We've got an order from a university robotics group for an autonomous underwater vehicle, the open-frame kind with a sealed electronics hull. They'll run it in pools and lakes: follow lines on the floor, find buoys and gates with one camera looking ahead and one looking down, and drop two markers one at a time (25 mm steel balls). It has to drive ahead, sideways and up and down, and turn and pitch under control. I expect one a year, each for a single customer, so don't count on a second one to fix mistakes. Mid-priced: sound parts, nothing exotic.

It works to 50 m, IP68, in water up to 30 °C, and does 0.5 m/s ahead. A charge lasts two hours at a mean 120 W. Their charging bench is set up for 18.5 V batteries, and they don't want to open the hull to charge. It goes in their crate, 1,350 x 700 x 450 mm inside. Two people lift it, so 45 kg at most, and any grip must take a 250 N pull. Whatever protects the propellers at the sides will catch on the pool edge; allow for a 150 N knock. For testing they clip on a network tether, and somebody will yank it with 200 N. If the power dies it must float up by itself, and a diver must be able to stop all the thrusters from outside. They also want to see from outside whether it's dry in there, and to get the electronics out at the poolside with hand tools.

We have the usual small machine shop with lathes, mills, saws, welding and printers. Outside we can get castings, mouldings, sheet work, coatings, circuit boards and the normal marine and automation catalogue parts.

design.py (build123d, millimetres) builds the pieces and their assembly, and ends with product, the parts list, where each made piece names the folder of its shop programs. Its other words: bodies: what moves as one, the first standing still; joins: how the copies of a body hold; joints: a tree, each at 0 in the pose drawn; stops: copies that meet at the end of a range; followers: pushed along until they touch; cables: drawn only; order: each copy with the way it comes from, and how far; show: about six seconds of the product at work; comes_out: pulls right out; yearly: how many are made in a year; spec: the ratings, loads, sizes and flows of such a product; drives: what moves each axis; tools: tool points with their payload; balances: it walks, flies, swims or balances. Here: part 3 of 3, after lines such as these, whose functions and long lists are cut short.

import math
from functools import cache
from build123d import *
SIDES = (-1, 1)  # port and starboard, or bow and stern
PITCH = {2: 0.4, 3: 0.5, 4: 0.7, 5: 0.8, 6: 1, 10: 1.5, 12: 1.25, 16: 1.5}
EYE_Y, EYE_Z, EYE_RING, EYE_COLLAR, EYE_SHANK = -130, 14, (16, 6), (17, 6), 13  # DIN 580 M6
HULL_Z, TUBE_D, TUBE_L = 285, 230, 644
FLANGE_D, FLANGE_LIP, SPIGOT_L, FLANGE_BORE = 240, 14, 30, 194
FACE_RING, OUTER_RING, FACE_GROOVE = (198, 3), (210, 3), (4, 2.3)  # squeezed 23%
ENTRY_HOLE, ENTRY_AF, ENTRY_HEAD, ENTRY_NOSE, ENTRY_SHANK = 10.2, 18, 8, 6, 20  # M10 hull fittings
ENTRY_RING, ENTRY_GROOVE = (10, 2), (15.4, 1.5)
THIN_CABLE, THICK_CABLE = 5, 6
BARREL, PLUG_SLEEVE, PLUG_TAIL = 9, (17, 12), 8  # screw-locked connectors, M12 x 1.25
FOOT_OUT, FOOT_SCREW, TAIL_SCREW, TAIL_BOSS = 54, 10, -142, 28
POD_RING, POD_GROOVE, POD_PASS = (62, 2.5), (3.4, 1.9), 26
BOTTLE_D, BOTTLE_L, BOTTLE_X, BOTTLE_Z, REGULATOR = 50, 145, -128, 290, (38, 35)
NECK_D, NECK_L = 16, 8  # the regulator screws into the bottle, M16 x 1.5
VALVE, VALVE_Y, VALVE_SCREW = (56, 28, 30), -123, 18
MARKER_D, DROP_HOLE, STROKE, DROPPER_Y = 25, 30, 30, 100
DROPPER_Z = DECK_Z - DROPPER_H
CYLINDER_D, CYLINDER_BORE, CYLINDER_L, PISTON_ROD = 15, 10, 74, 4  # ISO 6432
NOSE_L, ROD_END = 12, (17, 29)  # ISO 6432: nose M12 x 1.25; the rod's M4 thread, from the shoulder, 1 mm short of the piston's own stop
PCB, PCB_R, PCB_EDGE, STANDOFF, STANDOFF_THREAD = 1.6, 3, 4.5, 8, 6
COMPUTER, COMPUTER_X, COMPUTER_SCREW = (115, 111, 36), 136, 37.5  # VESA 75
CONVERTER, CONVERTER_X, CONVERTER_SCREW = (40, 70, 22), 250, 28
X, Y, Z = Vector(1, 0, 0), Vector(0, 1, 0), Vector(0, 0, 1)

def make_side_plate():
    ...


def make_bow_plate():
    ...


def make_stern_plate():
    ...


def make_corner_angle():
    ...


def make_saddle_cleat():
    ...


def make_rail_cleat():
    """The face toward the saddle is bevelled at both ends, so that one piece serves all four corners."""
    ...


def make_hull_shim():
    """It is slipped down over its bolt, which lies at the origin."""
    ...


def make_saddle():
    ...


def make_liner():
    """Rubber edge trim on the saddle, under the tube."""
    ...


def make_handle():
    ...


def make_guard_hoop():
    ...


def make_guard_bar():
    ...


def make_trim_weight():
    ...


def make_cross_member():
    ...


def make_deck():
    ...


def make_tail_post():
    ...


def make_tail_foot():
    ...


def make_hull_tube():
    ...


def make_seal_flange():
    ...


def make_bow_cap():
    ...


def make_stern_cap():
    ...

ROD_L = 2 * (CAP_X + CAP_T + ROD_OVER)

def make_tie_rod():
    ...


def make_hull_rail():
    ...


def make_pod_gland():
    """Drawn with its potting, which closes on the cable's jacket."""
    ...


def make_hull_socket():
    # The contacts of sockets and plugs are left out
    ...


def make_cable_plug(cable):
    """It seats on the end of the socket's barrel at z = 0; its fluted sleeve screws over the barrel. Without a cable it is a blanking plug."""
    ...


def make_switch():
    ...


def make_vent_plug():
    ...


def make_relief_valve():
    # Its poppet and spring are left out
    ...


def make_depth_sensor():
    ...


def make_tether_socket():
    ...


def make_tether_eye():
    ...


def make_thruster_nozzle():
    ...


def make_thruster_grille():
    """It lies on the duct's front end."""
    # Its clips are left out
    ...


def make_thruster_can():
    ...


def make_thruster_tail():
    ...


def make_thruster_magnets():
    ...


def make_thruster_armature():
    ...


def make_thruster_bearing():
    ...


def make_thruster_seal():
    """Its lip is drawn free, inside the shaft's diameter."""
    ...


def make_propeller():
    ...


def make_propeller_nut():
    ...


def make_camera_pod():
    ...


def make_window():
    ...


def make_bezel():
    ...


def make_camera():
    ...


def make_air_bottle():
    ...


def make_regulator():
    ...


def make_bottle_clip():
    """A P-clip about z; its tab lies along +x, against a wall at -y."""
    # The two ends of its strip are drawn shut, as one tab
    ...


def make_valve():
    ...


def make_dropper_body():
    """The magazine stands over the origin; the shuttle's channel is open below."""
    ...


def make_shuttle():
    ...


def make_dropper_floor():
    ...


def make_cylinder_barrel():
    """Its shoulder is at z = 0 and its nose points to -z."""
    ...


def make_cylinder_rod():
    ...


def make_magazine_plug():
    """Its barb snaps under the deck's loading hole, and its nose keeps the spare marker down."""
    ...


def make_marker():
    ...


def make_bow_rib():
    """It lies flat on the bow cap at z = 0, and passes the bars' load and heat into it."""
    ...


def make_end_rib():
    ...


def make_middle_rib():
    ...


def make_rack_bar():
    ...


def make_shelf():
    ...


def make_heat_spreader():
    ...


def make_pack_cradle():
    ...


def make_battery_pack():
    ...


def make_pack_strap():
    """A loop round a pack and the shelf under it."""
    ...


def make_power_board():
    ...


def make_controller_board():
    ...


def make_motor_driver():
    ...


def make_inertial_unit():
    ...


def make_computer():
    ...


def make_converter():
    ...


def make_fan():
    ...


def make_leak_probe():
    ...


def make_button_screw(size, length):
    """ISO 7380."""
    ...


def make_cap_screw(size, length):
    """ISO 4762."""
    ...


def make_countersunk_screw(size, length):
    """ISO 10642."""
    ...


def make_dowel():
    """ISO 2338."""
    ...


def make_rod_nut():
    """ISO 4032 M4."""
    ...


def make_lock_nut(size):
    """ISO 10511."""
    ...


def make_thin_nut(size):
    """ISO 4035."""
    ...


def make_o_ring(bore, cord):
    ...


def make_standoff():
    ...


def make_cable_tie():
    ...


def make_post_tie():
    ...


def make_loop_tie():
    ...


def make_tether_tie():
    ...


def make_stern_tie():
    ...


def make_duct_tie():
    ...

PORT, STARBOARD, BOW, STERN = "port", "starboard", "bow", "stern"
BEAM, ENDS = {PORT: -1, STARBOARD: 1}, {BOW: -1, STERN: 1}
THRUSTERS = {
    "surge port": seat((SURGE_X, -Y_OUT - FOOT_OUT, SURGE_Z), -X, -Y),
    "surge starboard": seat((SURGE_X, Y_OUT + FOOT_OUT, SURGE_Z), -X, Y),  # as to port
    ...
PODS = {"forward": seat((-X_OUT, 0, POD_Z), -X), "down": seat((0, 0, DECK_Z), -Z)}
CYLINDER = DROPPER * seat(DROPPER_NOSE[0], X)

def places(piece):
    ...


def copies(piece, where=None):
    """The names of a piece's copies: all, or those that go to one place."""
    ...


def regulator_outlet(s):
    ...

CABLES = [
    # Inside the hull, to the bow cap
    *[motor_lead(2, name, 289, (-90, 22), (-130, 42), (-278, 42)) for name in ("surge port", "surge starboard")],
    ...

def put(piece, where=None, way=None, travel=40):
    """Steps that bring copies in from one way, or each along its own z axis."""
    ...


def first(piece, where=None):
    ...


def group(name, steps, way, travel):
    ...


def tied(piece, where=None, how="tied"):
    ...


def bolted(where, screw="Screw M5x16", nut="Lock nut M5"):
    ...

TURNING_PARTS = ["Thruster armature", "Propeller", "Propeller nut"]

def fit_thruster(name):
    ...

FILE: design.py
def fit_pod(name):
    front = Plane(PODS[name]).z_dir
    steps = (first("Camera pod", name) + put("Entry ring", name) + put("Pod gland", name) + put("Camera", name) + put("Screw M2x6", name)
             + put("Window ring", name) + put("Window", name) + put("Bezel", name) + put("Screw M4x20", name))
    return group(f"{name} pod", steps, front, 60) + put("Screw M4x12", name)


def side_steps(side):
    out = BEAM[side] * Y
    guard = first("Guard hoop", side) + put("Guard bar", side, out) + put("Thin nut M8", f"guard {side}", -out)
    handles = first("Handle", side) + put("Thin nut M8", f"handle {side}", -out)
    bottle = [{"put": copies("Air bottle", side) + copies("Regulator", side)}] + put("Bottle clip", side, -X, 160)
    return (first("Side plate", side) + put("Saddle cleat", side, -out) + bolted(f"cleat {side}")
            + group(f"{side} handles", handles, out, 40) + put("Lock nut M8", f"handle {side}")
            + fit_thruster(f"surge {side}") + group(f"{side} guard", guard, out, 130) + put("Lock nut M8", f"guard {side}")
            + put("Trim weight", side) + bolted(f"weight {side}", "Screw M5x20")), group(f"{side} bottle", bottle, -out, 60) + bolted(f"clip {side}")


def end_steps(end):
    tether = group("tether socket", first("Tether socket") + put("Thin nut M10", "socket"), -Y, 60) + put("Tether eye") + put("Lock nut M6", "eye")
    own = first("Bow plate") + fit_pod("forward") if end == BOW else first("Stern plate") + tether
    return (group(f"{end} end", own + fit_thruster(f"heave {end}") + fit_thruster(f"sway {end}"), ENDS[end] * X, 150)
            + put("Corner angle", end, ENDS[end] * X, 80) + bolted(f"corner {end}"))


def saddle_steps(end):
    return group(f"{end} saddle", first("Saddle", end) + put("Liner", end, Z, 40), Z, 300) + bolted(f"saddle {end}")


def cap_steps(end, pieces):
    return (first(f"{end.title()} cap") + put("Entry ring", end) + [step for piece in pieces for step in put(piece)] + put("Thin nut M10", end)
            + put("Face ring", end, -ENDS[end] * X) + put("Outer ring", end, -ENDS[end] * X))


def hull_bolts(end):
    return put("Screw M5x16", f"hull {end}", travel=30) + put("Hull shim", end, Z) + put("Lock nut M5", f"hull {end}", travel=20)


def rail_steps(side):
    steps = first("Hull rail", side) + put("Rail cleat", side, BEAM[side] * Y) + bolted(f"rail cleat {side}")
    return group(f"{side} rail", steps, BEAM[side] * Y, 60) + put("Screw M5x16", f"rail {side}")


CYLINDER_STEPS = [{"put": copies("Cylinder barrel") + copies("Cylinder rod")}] + put("Rod nut", "inner") + put("Rod nut", "outer")
DROPPER_STEPS = (first("Dropper body") + group("cylinder", CYLINDER_STEPS, X, 40) + put("Shuttle", way=-Z)
                 + put("Dropper floor", way=-Z) + put("Screw M4x12", "dropper floor"))
DECK_STEPS = (first("Deck") + put("Cross member") + put("Screw M4x12", "deck") + put("Valve") + put("Screw M4x12", "valve") + fit_pod("down")
              + group("dropper", DROPPER_STEPS, -Z, 80) + put("Screw M4x12", "dropper"))
SPREADER_STEPS = (first("Heat spreader") + put("Computer") + put("Converter") + put("Screw M4x12", "units") + put("Standoff", "spreader")
                  + put("Motor driver") + put("Inertial unit") + put("Screw M3x6", "spreader"))
SHELF_STEPS = (first("Shelf") + put("Pack cradle") + bolted("cradle", "Screw M4x20", "Lock nut M4") + put("Standoff", "shelf") + put("Power board")
               + put("Controller board") + put("Screw M3x6", "shelf") + put("Battery pack", travel=60) + tied("Pack strap"))
END_RIB_STEPS = (first("End rib") + put("Leak probe") + bolted("probe", "Screw M4x16", "Lock nut M4")
                 + put("Fan") + put("Screw M4x30", "fan") + put("Lock nut M4", "fan"))
# The flanges cure in the tube on three shims each, with the bare caps, rods and rails as the jig that squares and clocks them.
SHELL_STEPS = (first("Hull tube") + put("Seal flange", BOW, -X, 60) + put("Seal flange", STERN, X, 60) + put("Dowel", BOW) + put("Dowel", STERN))
HULL_STEPS = (cap_steps(BOW, ["Thruster socket", "Signal socket", "Depth sensor"])
              + group("bars", first("Bow rib") + put("Rack bar", way=X) + put("Countersunk screw M4x12"), X, 40) + put("Screw M4x12", "rib")
              + put("Middle rib", BOW, travel=450) + put("Middle rib", STERN, travel=220) + group("end rib", END_RIB_STEPS, X, 60) + put("Screw M4x12", "bar stern")
              + group("spreader", SPREADER_STEPS, Z, 120) + put("Screw M4x12", "spreader", travel=100)  # the sockets are wired before the shelf covers the drivers
              + group("shelf", SHELF_STEPS, Z, 60) + put("Screw M4x12", "shelf") + group("shell", SHELL_STEPS, X, TUBE_L + 40) + put("Screw M4x20", BOW)
              # The stern cap's three leads go to the aft edge of the power board, 44 mm inside the open flange
              + group("stern cap", cap_steps(STERN, ["Kill switch", "Power switch", "Charge socket", "Vent plug", "Relief valve"]), X, 60) + put("Screw M4x20", STERN)
              + put("Tie rod", travel=ROD_L + 10) + put("Lock nut M6", BOW) + put("Lock nut M6", STERN) + rail_steps(PORT) + rail_steps(STARBOARD))
# Only the frame's and thrusters' screws get thread-locker. It cracks acrylic: the windows' screws go in with silicone grease at 0.6 N m, the caps' at 2 N m.
# The tie rods' nuts are only snug: the water's pressure holds the caps on.
# The packs are charged in place through the stern socket, with the vent plug out. For repairs, ten plugs and four bolts free the hull;
# with rails, rods and stern cap off, the bow cap draws the whole rack out.
ORDER = (side_steps(STARBOARD)[0] + group("deck", DECK_STEPS, -Y, 60) + put("Screw M6x16", "cross starboard")
         + group("port side", side_steps(PORT)[0], -Y, 60) + put("Screw M6x16", "cross port")
         + end_steps(BOW) + end_steps(STERN) + bolted("corner port") + bolted("corner starboard") + saddle_steps(BOW) + saddle_steps(STERN)
         + side_steps(PORT)[1] + side_steps(STARBOARD)[1] + put("Marker", "lower", travel=80) + put("Marker", "upper", travel=60) + put("Magazine plug")
         + group("hull", HULL_STEPS, Z, 260) + hull_bolts(BOW) + hull_bolts(STERN)
         + put("Thruster plug", travel=20) + put("Signal plug", travel=20) + put("Blanking plug", travel=20)
         + tied("Cable tie") + tied("Post tie") + tied("Loop tie") + tied("Duct tie") + tied("Tether tie") + tied("Stern tie"))


if __name__ == "__main__":
    assembly = Compound(children=[
        *[p * make_side_plate() for p in places("Side plate")],  # Side plate
        *[p * make_bow_plate() for p in places("Bow plate")],  # Bow plate
        *[p * make_stern_plate() for p in places("Stern plate")],  # Stern plate
        *[p * make_corner_angle() for p in places("Corner angle")],  # Corner angle
        *[p * make_saddle() for p in places("Saddle")],  # Saddle
        *[p * make_liner() for p in places("Liner")],  # Liner
        *[p * make_saddle_cleat() for p in places("Saddle cleat")],  # Saddle cleat
        *[p * make_rail_cleat() for p in places("Rail cleat")],  # Rail cleat
        *[p * make_hull_shim() for p in places("Hull shim")],  # Hull shim
        *[p * make_handle() for p in places("Handle")],  # Handle
        *[p * make_guard_hoop() for p in places("Guard hoop")],  # Guard hoop
        *[p * make_guard_bar() for p in places("Guard bar")],  # Guard bar
        *[p * make_trim_weight() for p in places("Trim weight")],  # Trim weight
        *[p * make_cross_member() for p in places("Cross member")],  # Cross member
        *[p * make_deck() for p in places("Deck")],  # Deck
        *[p * make_tail_foot() for p in places("Tail foot")],  # Tail foot
        *[p * make_tail_post() for p in places("Tail post")],  # Tail post
        *[p * make_cable_tie() for p in places("Cable tie")],  # Cable tie
        *[p * make_post_tie() for p in places("Post tie")],  # Post tie
        *[p * make_loop_tie() for p in places("Loop tie")],  # Loop tie
        *[p * make_duct_tie() for p in places("Duct tie")],  # Duct tie
        *[p * make_tether_tie() for p in places("Tether tie")],  # Tether tie
        *[p * make_stern_tie() for p in places("Stern tie")],  # Stern tie
        *[p * make_tether_socket() for p in places("Tether socket")],  # Tether socket
        *[p * make_tether_eye() for p in places("Tether eye")],  # Tether eye
        *[p * make_hull_tube() for p in places("Hull tube")],  # Hull tube
        *[p * make_seal_flange() for p in places("Seal flange")],  # Seal flange
        *[p * make_bow_cap() for p in places("Bow cap")],  # Bow cap
        *[p * make_stern_cap() for p in places("Stern cap")],  # Stern cap
        *[p * make_tie_rod() for p in places("Tie rod")],  # Tie rod
        *[p * make_hull_rail() for p in places("Hull rail")],  # Hull rail
        *[p * make_dowel() for p in places("Dowel")],  # Dowel
        *[p * make_o_ring(*FACE_RING) for p in places("Face ring")],  # Face ring
        *[p * make_o_ring(*OUTER_RING) for p in places("Outer ring")],  # Outer ring
        *[p * make_o_ring(*ENTRY_RING) for p in places("Entry ring")],  # Entry ring
        *[p * make_hull_socket() for p in places("Thruster socket")],  # Thruster socket
        *[p * make_hull_socket() for p in places("Signal socket")],  # Signal socket
        *[p * make_hull_socket() for p in places("Charge socket")],  # Charge socket
        *[p * make_cable_plug(THICK_CABLE) for p in places("Thruster plug")],  # Thruster plug
        *[p * make_cable_plug(THIN_CABLE) for p in places("Signal plug")],  # Signal plug
        *[p * make_cable_plug(0) for p in places("Blanking plug")],  # Blanking plug
        *[p * make_pod_gland() for p in places("Pod gland")],  # Pod gland
        *[p * make_switch() for p in places("Kill switch")],  # Kill switch
        *[p * make_switch() for p in places("Power switch")],  # Power switch
        *[p * make_vent_plug() for p in places("Vent plug")],  # Vent plug
        *[p * make_relief_valve() for p in places("Relief valve")],  # Relief valve
        *[p * make_depth_sensor() for p in places("Depth sensor")],  # Depth sensor
        *[p * make_thruster_nozzle() for p in places("Thruster nozzle")],  # Thruster nozzle
        *[p * make_thruster_grille() for p in places("Thruster grille")],  # Thruster grille
        *[p * make_thruster_can() for p in places("Thruster can")],  # Thruster can
        *[p * make_thruster_tail() for p in places("Thruster tail")],  # Thruster tail
        *[p * make_thruster_magnets() for p in places("Thruster magnets")],  # Thruster magnets
        *[p * make_thruster_bearing() for p in places("Thruster bearing")],  # Thruster bearing
        *[p * make_thruster_seal() for p in places("Thruster seal")],  # Thruster seal
        *[p * make_thruster_armature() for p in places("Thruster armature")],  # Thruster armature
        *[p * make_propeller() for p in places("Propeller")],  # Propeller
        *[p * make_propeller_nut() for p in places("Propeller nut")],  # Propeller nut
        *[p * make_camera_pod() for p in places("Camera pod")],  # Camera pod
        *[p * make_camera() for p in places("Camera")],  # Camera
        *[p * make_o_ring(*POD_RING) for p in places("Window ring")],  # Window ring
        *[p * make_window() for p in places("Window")],  # Window
        *[p * make_bezel() for p in places("Bezel")],  # Bezel
        *[p * make_air_bottle() for p in places("Air bottle")],  # Air bottle
        *[p * make_regulator() for p in places("Regulator")],  # Regulator
        *[p * make_bottle_clip() for p in places("Bottle clip")],  # Bottle clip
        *[p * make_valve() for p in places("Valve")],  # Valve
        *[p * make_dropper_body() for p in places("Dropper body")],  # Dropper body
        *[p * make_shuttle() for p in places("Shuttle")],  # Shuttle
        *[p * make_dropper_floor() for p in places("Dropper floor")],  # Dropper floor
        *[p * make_cylinder_barrel() for p in places("Cylinder barrel")],  # Cylinder barrel
        *[p * make_cylinder_rod() for p in places("Cylinder rod")],  # Cylinder rod
        *[p * make_rod_nut() for p in places("Rod nut")],  # Rod nut
        *[p * make_magazine_plug() for p in places("Magazine plug")],  # Magazine plug
        *[p * make_marker() for p in places("Marker")],  # Marker
        *[p * make_bow_rib() for p in places("Bow rib")],  # Bow rib
        *[p * make_end_rib() for p in places("End rib")],  # End rib
        *[p * make_middle_rib() for p in places("Middle rib")],  # Middle rib
        *[p * make_rack_bar() for p in places("Rack bar")],  # Rack bar
        *[p * make_shelf() for p in places("Shelf")],  # Shelf
        *[p * make_heat_spreader() for p in places("Heat spreader")],  # Heat spreader
        *[p * make_pack_cradle() for p in places("Pack cradle")],  # Pack cradle
        *[p * make_battery_pack() for p in places("Battery pack")],  # Battery pack
        *[p * make_pack_strap() for p in places("Pack strap")],  # Pack strap
        *[p * make_power_board() for p in places("Power board")],  # Power board
        *[p * make_controller_board() for p in places("Controller board")],  # Controller board
        *[p * make_motor_driver() for p in places("Motor driver")],  # Motor driver
        *[p * make_inertial_unit() for p in places("Inertial unit")],  # Inertial unit

        *[p * make_computer() for p in places("Computer")],  # Computer
        *[p * make_converter() for p in places("Converter")],  # Converter
        *[p * make_fan() for p in places("Fan")],  # Fan
        *[p * make_leak_probe() for p in places("Leak probe")],  # Leak probe
        *[p * make_standoff() for p in places("Standoff")],  # Standoff
        *[p * make_cap_screw(2, 6) for p in places("Screw M2x6")],  # Screw M2x6
        *[p * make_button_screw(3, 6) for p in places("Screw M3x6")],  # Screw M3x6
        *[p * make_button_screw(4, 12) for p in places("Screw M4x12")],  # Screw M4x12
        *[p * make_countersunk_screw(4, 12) for p in places("Countersunk screw M4x12")],  # Countersunk screw M4x12
        *[p * make_button_screw(4, 16) for p in places("Screw M4x16")],  # Screw M4x16
        *[p * make_cap_screw(4, 20) for p in places("Screw M4x20")],  # Screw M4x20
        *[p * make_cap_screw(4, 30) for p in places("Screw M4x30")],  # Screw M4x30
        *[p * make_button_screw(5, 16) for p in places("Screw M5x16")],  # Screw M5x16
        *[p * make_button_screw(5, 20) for p in places("Screw M5x20")],  # Screw M5x20
        *[p * make_cap_screw(5, 40) for p in places("Screw M5x40")],  # Screw M5x40
        *[p * make_button_screw(6, 16) for p in places("Screw M6x16")],  # Screw M6x16
        *[p * make_lock_nut(4) for p in places("Lock nut M4")],  # Lock nut M4
        *[p * make_lock_nut(5) for p in places("Lock nut M5")],  # Lock nut M5
        *[p * make_lock_nut(6) for p in places("Lock nut M6")],  # Lock nut M6
        *[p * make_lock_nut(8) for p in places("Lock nut M8")],  # Lock nut M8
        *[p * make_thin_nut(8) for p in places("Thin nut M8")],  # Thin nut M8
        *[p * make_thin_nut(10) for p in places("Thin nut M10")],  # Thin nut M10
    ])

ALUMINIUM, STAINLESS, ACETAL = "aluminium 6061-T6", "stainless steel 316", "acetal (POM)"
THRUSTER = "ducted thruster with sealed brushed DC motor and finger grilles, 19 V 4.25 A 80 W, 22 N with open duct, depth 150 m"
BOTTLE = "aluminium air bottle 0.2 l, 60 bar, with fill nipple, burst disc, check valve, shut-off and bleed valve and a regulator for 7 bar over ambient"
CABLE_TIE = "nylon cable tie 4.8 x 200"
AIR_CYLINDER = "stainless air cylinder ISO 6432, 10 x 40, double-acting"
THRUSTER_TORQUE, THRUSTER_PEAK, THRUSTER_RPM = 0.14, 0.19, 3800  # 56 W at the shaft for 80 W in
THRUST, HANDLE_LOAD, GUARD_KNOCK, TETHER_PULL, DEPTH_BAR, AIR_BAR = 22, 250, 150, 200, 5, 7


def made(name, material, finish, **more):
    return {name: {"folder": name.lower().replace(" ", "_"), "material": material, "finish": finish, **more}}


def bought(name, what, material, finish, grams=None, **more):
    return {name: {"bought": what, "material": material, "finish": finish, **({"grams": grams} if grams else {}), **more}}


def fastener(name, what):
    return bought(name, what, STAINLESS, "stainless steel")


def thread(size, start, end, male=False):
    return {"male": male, "d": size, "pitch": PITCH[size], "from": list(start), "to": list(end)}


def blind_threads(size, points, depth):
    return [thread(size, (x, y, 0), (x, y, depth)) for x, y in points]


ENTRY_THREAD = [thread(10, (0, 0, 0), (0, 0, -ENTRY_SHANK), True)]
SOCKET_THREADS = [*ENTRY_THREAD, thread(12, (0, 0, ENTRY_HEAD), (0, 0, ENTRY_HEAD + BARREL), True)]
PLUG_THREAD = [thread(12, (0, 0, 1 - BARREL), (0, 0, 0))]


def run(speeds, seconds):
    for name, degrees in speeds.items():
        TURNED[name] += degrees
    return {"move": {name: TURNED[name] for name in speeds}, "seconds": seconds, "steady": True}


TURNED = dict.fromkeys(THRUSTERS, 0)

product = {
    "name": "Open-frame autonomous underwater vehicle",
    "yearly": 1,
    "pieces": {
        **made("Side plate", ALUMINIUM, "aluminium"),
        **made("Bow plate", ALUMINIUM, "aluminium"),
        **made("Stern plate", ALUMINIUM, "aluminium"),
        **made("Corner angle", ALUMINIUM, "black paint"),
        **made("Saddle", ALUMINIUM, "aluminium"),
        **made("Saddle cleat", ALUMINIUM, "aluminium"),
        **made("Rail cleat", ALUMINIUM, "aluminium"),
        **made("Hull shim", ALUMINIUM, "aluminium"),
        **made("Handle", STAINLESS, "stainless steel"),
        **made("Guard hoop", STAINLESS, "stainless steel"),
        **made("Guard bar", STAINLESS, "stainless steel"),
        **made("Trim weight", STAINLESS, "dark grey paint"),
        **made("Cross member", ALUMINIUM, "aluminium"),
        **made("Deck", ALUMINIUM, "aluminium"),
        **made("Tail foot", ACETAL, "black plastic"),
        **made("Tail post", ACETAL, "black plastic"),
        **made("Hull tube", "acrylic", "clear"),
        **made("Seal flange", ALUMINIUM, "aluminium"),
        **made("Bow cap", ALUMINIUM, "aluminium"),
        **made("Stern cap", ALUMINIUM, "aluminium"),
        **made("Tie rod", STAINLESS, "stainless steel"),
        **made("Hull rail", ALUMINIUM, "aluminium"),
        **made("Camera pod", ALUMINIUM, "aluminium"),
        **made("Window", "acrylic", "clear"),
        **made("Bezel", ALUMINIUM, "aluminium"),
        **made("Dropper body", ACETAL, "black plastic"),
        **made("Shuttle", ACETAL, "white plastic"),
        **made("Dropper floor", ALUMINIUM, "aluminium"),
        **made("Bow rib", ALUMINIUM, "aluminium"),
        **made("End rib", ACETAL, "#f1eee2 plastic"),
        **made("Middle rib", ACETAL, "#f1eee2 plastic"),
        **made("Rack bar", ALUMINIUM, "aluminium"),
        **made("Shelf", ACETAL, "#f1eee2 plastic"),
        **made("Heat spreader", ALUMINIUM, "aluminium"),
        **made("Pack cradle", "acrylic", "clear"),
        **made("Power board", "FR4", "black plastic"),
        **made("Controller board", "FR4", "black plastic"),

        **bought("Thruster nozzle", THRUSTER, "PA6-GF30", "black plastic", 142,
                 threads=[thread(4, (-FOOT_OUT, 0, s * FOOT_SCREW), (-FOOT_OUT + 10, 0, s * FOOT_SCREW)) for s in SIDES]),
        **bought("Thruster grille", THRUSTER, "PA6-GF30", "black plastic", 8),
        **bought("Thruster can", THRUSTER, STAINLESS, "#62676b paint", 90),
        **bought("Thruster tail", THRUSTER, "PA6-GF30", "black plastic", 45, threads=[thread(5, (-TAIL_BOSS, 0, TAIL_SCREW), (-TAIL_BOSS + 12, 0, TAIL_SCREW))]),
        **bought("Thruster magnets", THRUSTER, "ferrite", "dark grey plastic", 140),
        **bought("Thruster bearing", THRUSTER, "stainless steel 420", "steel", 8),
        **bought("Thruster seal", THRUSTER, "rubber NBR", "black rubber", 1),
        **bought("Thruster armature", THRUSTER, "copper", "copper", 250),
        **bought("Propeller", THRUSTER, "PA6-GF30", "black plastic", 11),
        **bought("Propeller nut", THRUSTER, "brass CW617N", "brass", 7),
        **bought("Air bottle", BOTTLE, ALUMINIUM, "#7d93d6 paint", 190, threads=[thread(NECK_D, (0, 0, BOTTLE_L), (0, 0, BOTTLE_L - NECK_L))]),
        **bought("Regulator", BOTTLE, ALUMINIUM, "dark grey paint", 90, threads=[thread(NECK_D, (0, 0, 0), (0, 0, -NECK_L), True)]),
        **bought("Bottle clip", "stainless P-clip 50 x 12", STAINLESS, "stainless steel", 20),
        **bought("Valve", "potted 5/2 solenoid air valve 12 V 2.5 W, monostable, twin supply port, non-return exhausts, IP68", "PA6-GF30", "grey plastic", 95,
                 threads=blind_threads(4, [(s * VALVE_SCREW, 0) for s in SIDES], 10)),
        **bought("Cylinder barrel", AIR_CYLINDER, STAINLESS, "stainless steel", 55, threads=[thread(12, (0, 0, 0), (0, 0, -NOSE_L), True)]),
        **bought("Cylinder rod", AIR_CYLINDER, STAINLESS, "stainless steel", 10, threads=[thread(4, (0, 0, -ROD_END[0]), (0, 0, -ROD_END[1]), True)]),
        **bought("Marker", "BALL 25", STAINLESS, "stainless steel"),
        **bought("Magazine plug", "rubber snap-in blanking plug with pull tab, for a 27 mm hole in 4 mm plate", "rubber EPDM", "black rubber"),
        **bought("Liner", "rubber edge trim for 4 mm plate", "rubber EPDM", "black rubber"),
        **bought("Face ring", "ORING 198x3", "rubber NBR", "black rubber"),
        **bought("Outer ring", "ORING 210x3", "rubber NBR", "black rubber"),
        **bought("Entry ring", "ORING 10x2", "rubber NBR", "black rubber"),
        **bought("Window ring", "ORING 62x2.5", "rubber NBR", "black rubber"),
        **bought("Thruster socket", "underwater bulkhead socket M10, keyed, 2 poles, 48 V 12 A, with leads", STAINLESS, "stainless steel", 22, threads=SOCKET_THREADS),
        **bought("Signal socket", "underwater bulkhead socket M10, keyed, 8 poles, 48 V 2 A, with leads", STAINLESS, "stainless steel", 22, threads=SOCKET_THREADS),
        **bought("Charge socket", "underwater bulkhead socket M10, keyed, 4 poles, 48 V 5 A, with leads", STAINLESS, "stainless steel", 22, threads=SOCKET_THREADS),
        **bought("Thruster plug", "underwater screw-locked cable plug, keyed, 2 poles, 48 V 12 A", "PA6-GF30", "black plastic", 6, threads=PLUG_THREAD),
        **bought("Signal plug", "underwater screw-locked cable plug, keyed, 8 poles, 48 V 2 A", "PA6-GF30", "black plastic", 6, threads=PLUG_THREAD),
        **bought("Blanking plug", "underwater screw-locked blanking plug, keyed, 4 poles", "PA6-GF30", "black plastic", 4, threads=PLUG_THREAD),
        **bought("Pod gland", f"potted cable penetrator M10 for {THIN_CABLE} mm cable", ALUMINIUM, "dark grey paint", 10, threads=ENTRY_THREAD),
        **bought("Kill switch", "underwater rotary switch M10, 24 V 5 A, red knob", ALUMINIUM, "red plastic", 22, threads=ENTRY_THREAD),
        **bought("Power switch", "underwater rotary switch M10, 24 V 5 A, black knob", ALUMINIUM, "black plastic", 22, threads=ENTRY_THREAD),
        **bought("Vent plug", "enclosure vent and plug M10", ALUMINIUM, "dark grey paint", 14, threads=ENTRY_THREAD),
        # A pack that vents 5 l/s raises the hull's pressure by about 1 bar
        **bought("Relief valve", "pressure relief valve M10, 6 mm bore, opens outward at 0.5 bar", ALUMINIUM, "dark grey paint", 18, threads=ENTRY_THREAD),
        **bought("Depth sensor", "pressure sensor 30 bar, I2C, 5 V, M10", STAINLESS, "stainless steel", 25, threads=ENTRY_THREAD),
        # In the water it holds the tether or a dummy plug; neither is drawn
        **bought("Tether socket", "wet-mate socket, 8 poles, moulded onto its cable over its nut, M10 panel mount", "brass CW617N", "black rubber", 45, threads=[thread(10, (0, 0, 0), (0, 0, -14), True)]),
        **bought("Tether eye", "stainless eye bolt DIN 580 M6", STAINLESS, "stainless steel", threads=[thread(6, (0, 0, 0), (0, 0, -EYE_SHANK), True)]),
        **bought("Camera", "USB board camera 38 x 38 with M12 lens, 5 V 1 W", "FR4", "black plastic", 22),
        **bought("Battery pack", "lithium polymer pack 5S 18.5 V 8 Ah 30 A with protection and balancing board and thermistor", "PVC", "#2a5fc4 plastic", 830),
        **bought("Pack strap", "hook-and-loop strap 12 mm", "fabric", "#b9c8ea plastic", 4),
        **bought("Cable tie", CABLE_TIE, "PA6", "white plastic", 1, flexible=True),
        **bought("Post tie", CABLE_TIE, "PA6", "white plastic", 1, flexible=True),
        **bought("Loop tie", CABLE_TIE, "PA6", "white plastic", 1, flexible=True),
        **bought("Tether tie", CABLE_TIE, "PA6", "white plastic", 1, flexible=True),
        **bought("Stern tie", CABLE_TIE, "PA6", "white plastic", 1, flexible=True),
        **bought("Duct tie", "nylon cable tie 4.8 x 370", "PA6", "black plastic", 2, flexible=True),
        **bought("Motor driver", "dual H-bridge motor driver module, 5 to 30 V, 2 x 10 A, current limit set to 5.8 A", "FR4", "dark green plastic", 60),
        **bought("Inertial unit", "nine-axis inertial sensor module, USB, 5 V 0.2 W", "FR4", "red plastic", 10),
        **bought("Computer", "small x86 computer 12 V 20 W, metal case", ALUMINIUM, "dark grey paint", 480,
                 threads=blind_threads(4, [(a * COMPUTER_SCREW, b * COMPUTER_SCREW) for a in SIDES for b in SIDES], 11)),
        **bought("Converter", "DC-DC converter module, 15 to 30 V in, 12 V 5 A out", ALUMINIUM, "aluminium", 95,
                 threads=blind_threads(4, [(0, s * CONVERTER_SCREW) for s in SIDES], 11)),
        **bought("Leak probe", "leak sensor probe, 5 V", "FR4", "blue plastic", 2),
        **bought("Fan", "fan 60 x 15, 12 V 1.5 W, 30 m3/h", "PBT-GF30", "black plastic", 35),
        **bought("Standoff", "brass hexagon spacer M3 x 8, male and female", "brass C360", "brass",
                 threads=[thread(3, (0, 0, 0), (0, 0, -STANDOFF_THREAD), True), thread(3, (0, 0, STANDOFF), (0, 0, STANDOFF - STANDOFF_THREAD))]),
        **fastener("Screw M2x6", "ISO4762 M2x6"),
        **fastener("Screw M3x6", "ISO7380 M3x6"),
        **fastener("Screw M4x12", "ISO7380 M4x12"),
        **fastener("Countersunk screw M4x12", "ISO10642 M4x12"),
        **fastener("Screw M4x16", "ISO7380 M4x16"),
        **fastener("Screw M4x20", "ISO4762 M4x20"),
        **fastener("Screw M4x30", "ISO4762 M4x30"),
        **fastener("Screw M5x16", "ISO7380 M5x16"),
        **fastener("Screw M5x20", "ISO7380 M5x20"),
        **fastener("Screw M5x40", "ISO4762 M5x40"),
        **fastener("Screw M6x16", "ISO7380 M6x16"),
        **fastener("Lock nut M4", "ISO10511 M4"),
        **fastener("Lock nut M5", "ISO7040 M5"),
        **fastener("Lock nut M6", "ISO7040 M6"),
        **fastener("Lock nut M8", "ISO7040 M8"),
        **fastener("Rod nut", "ISO4032 M4"),
        **fastener("Thin nut M8", "ISO4035 M8"),
        **fastener("Thin nut M10", "ISO4035 M10"),
        **fastener("Dowel", "ISO2338 4x16"),
    },
    "bodies": {
        "frame": copies("Side plate"),
        **{f"{name} rotor": [c for piece in TURNING_PARTS for c in copies(piece, name)] for name in THRUSTERS},
        "shuttle": ["Shuttle-1", "Cylinder rod-1", *copies("Rod nut")],
        "marker": copies("Marker", "lower"),
    },
    "joins": [
        *[[bar_, hoop, "weld"] for side in BEAM for bar_ in copies("Guard bar", side) for hoop in copies("Guard hoop", side)],  # TIG, at the crossings
        *[[liner, copies("Saddle", end)[0], "glue"] for end in ENDS for liner in copies("Liner", end)],
        *[[flange, "Hull tube-1", "glue"] for flange in copies("Seal flange")],
        *[[dowel, copies("Seal flange", end)[0], "press"] for end in ENDS for dowel in copies("Dowel", end)],
        *[[clip, copies("Air bottle", side)[0], "clamp"] for side in BEAM for clip in copies("Bottle clip", side)],
        *[[tie, copies("Side plate", side)[0], "tie"] for side in BEAM for tie in copies("Cable tie", side)],
        *[[tie, copies("Side plate", side)[0], "tie"] for piece, side in (("Post tie", PORT), ("Loop tie", PORT), ("Tether tie", STARBOARD)) for tie in copies(piece)],
        *[[tie, "Stern plate-1", "tie"] for tie in copies("Stern tie")],
        ["Duct tie-1", copies("Thruster nozzle", "sway bow")[0], "tie"],
        *[[strap, held, "tie"] for strap, pack in zip(copies("Pack strap"), copies("Battery pack")) for held in (pack, "Shelf-1")],
        ["Magazine plug-1", "Deck-1", "snap"],
    ],
    # Surge, sway, heave, yaw and pitch are motions of the whole free vehicle; only the propellers that make them are joints
    "joints": [
        *[{"name": name, "type": "hinge", "on": "frame", "moves": f"{name} rotor", "at": list(p.position), "axis": list(Plane(p).z_dir)} for name, p in THRUSTERS.items()],
        {"name": "dropper", "type": "slide", "on": "frame", "moves": "shuttle", "at": list(CYLINDER.position), "axis": [-1, 0, 0], "range": [0, STROKE]},
        {"name": "marker", "type": "slide", "on": "shuttle", "moves": "marker", "at": list(places("Marker")[0].position), "axis": [0, 0, -1],
         "range": [0, DROPPER_Z], "comes_out": True},
    ],
    "followers": [{"joint": "marker", "between": ["Marker-1", "Dropper floor-1"], "toward": 1}],
    "stops": [{"joint": "dropper", "at": end, "between": ["Shuttle-1", "Dropper body-1"]} for end in (0, STROKE)],
    "drives": [
        *[{"joint": name, "by": copies("Thruster magnets", name) + copies("Thruster armature", name), "rated": THRUSTER_TORQUE, "peak": THRUSTER_PEAK,
           "speed": THRUSTER_RPM * 6, "brake": False} for name in THRUSTERS],
        # Air at 7 bar over the water pushes with 55 N and pulls back with 46 N at any depth; the seals take about 5 N
        {"joint": "dropper", "by": ["Cylinder barrel-1", "Cylinder rod-1"], "rated": 40, "peak": 45, "speed": 100, "brake": False},
    ],
    "tools": [{"on": "Dropper body-1", "at": [-STROKE, DROPPER_Y, DROPPER_Z], "payload_kg": 0.13}],  # two markers
    "balances": True,  # it swims, with 0.5 kg of spare buoyancy centred 36 mm above its centre of mass
    "cables": CABLES,
    "order": ORDER,
    "show": [
        run({"heave bow": -1080, "heave stern": -1080}, 1),  # dive
        run({"surge port": 1080, "surge starboard": 1080, "heave bow": -360, "heave stern": -360}, 1),  # follow the floor line
        run({"sway bow": 720, "sway stern": -720}, 0.7),  # turn to the bin
        run({"sway bow": 720, "sway stern": 720}, 0.7),  # slide over it
        {"move": {"dropper": STROKE}, "seconds": 1.2},  # drop a marker
        run({"heave bow": 720, "heave stern": -720}, 0.6),  # pitch up
        run({"heave bow": 1080, "heave stern": 1080, "surge port": 720, "surge starboard": 720}, 1),  # surface
    ],
    # This one weighs 36.0 kg, or 36.6 kg with its cables, and displaces 37.1 l. The power is the mean of a run; all six thrusters together take 480 W.
    "spec": {
        "grams": 31500, "size": [None, None, HULL_Z + FLANGE_D / 2], "volts": 18.5, "watts": 120, "ip": 68, "run_hours": 2,
        # The hoses carry the air; its passages inside the bought regulator, valve and cylinder are not drawn
        "flows": [{"of": "air", "bar": AIR_BAR, "in": list(regulator_outlet(-1)[0]), "out": list((CYLINDER * Pos(Z=CYLINDER_L + 12)).position), "bore": 2.5}],
        "loads": [
            *[{"in": vessel, "bar": -DEPTH_BAR} for vessel in ["Hull tube-1", *copies("Camera pod")]],  # 50 m of water presses from outside
            *[{"on": handle, "newtons": HANDLE_LOAD, "way": [0, 0, 1]} for handle in copies("Handle")],  # a hand's full pull
            *[{"on": copies("Guard bar", side)[0], "newtons": GUARD_KNOCK, "way": [0, 0, 1]} for side in BEAM],
            {"on": "Tether eye-1", "newtons": TETHER_PULL, "way": [1, 0, 0]},
            *[{"on": copies("Thruster nozzle", name)[0], "newtons": THRUST, "way": list(Plane(p).z_dir)} for name, p in THRUSTERS.items()],
        ],
    },
}
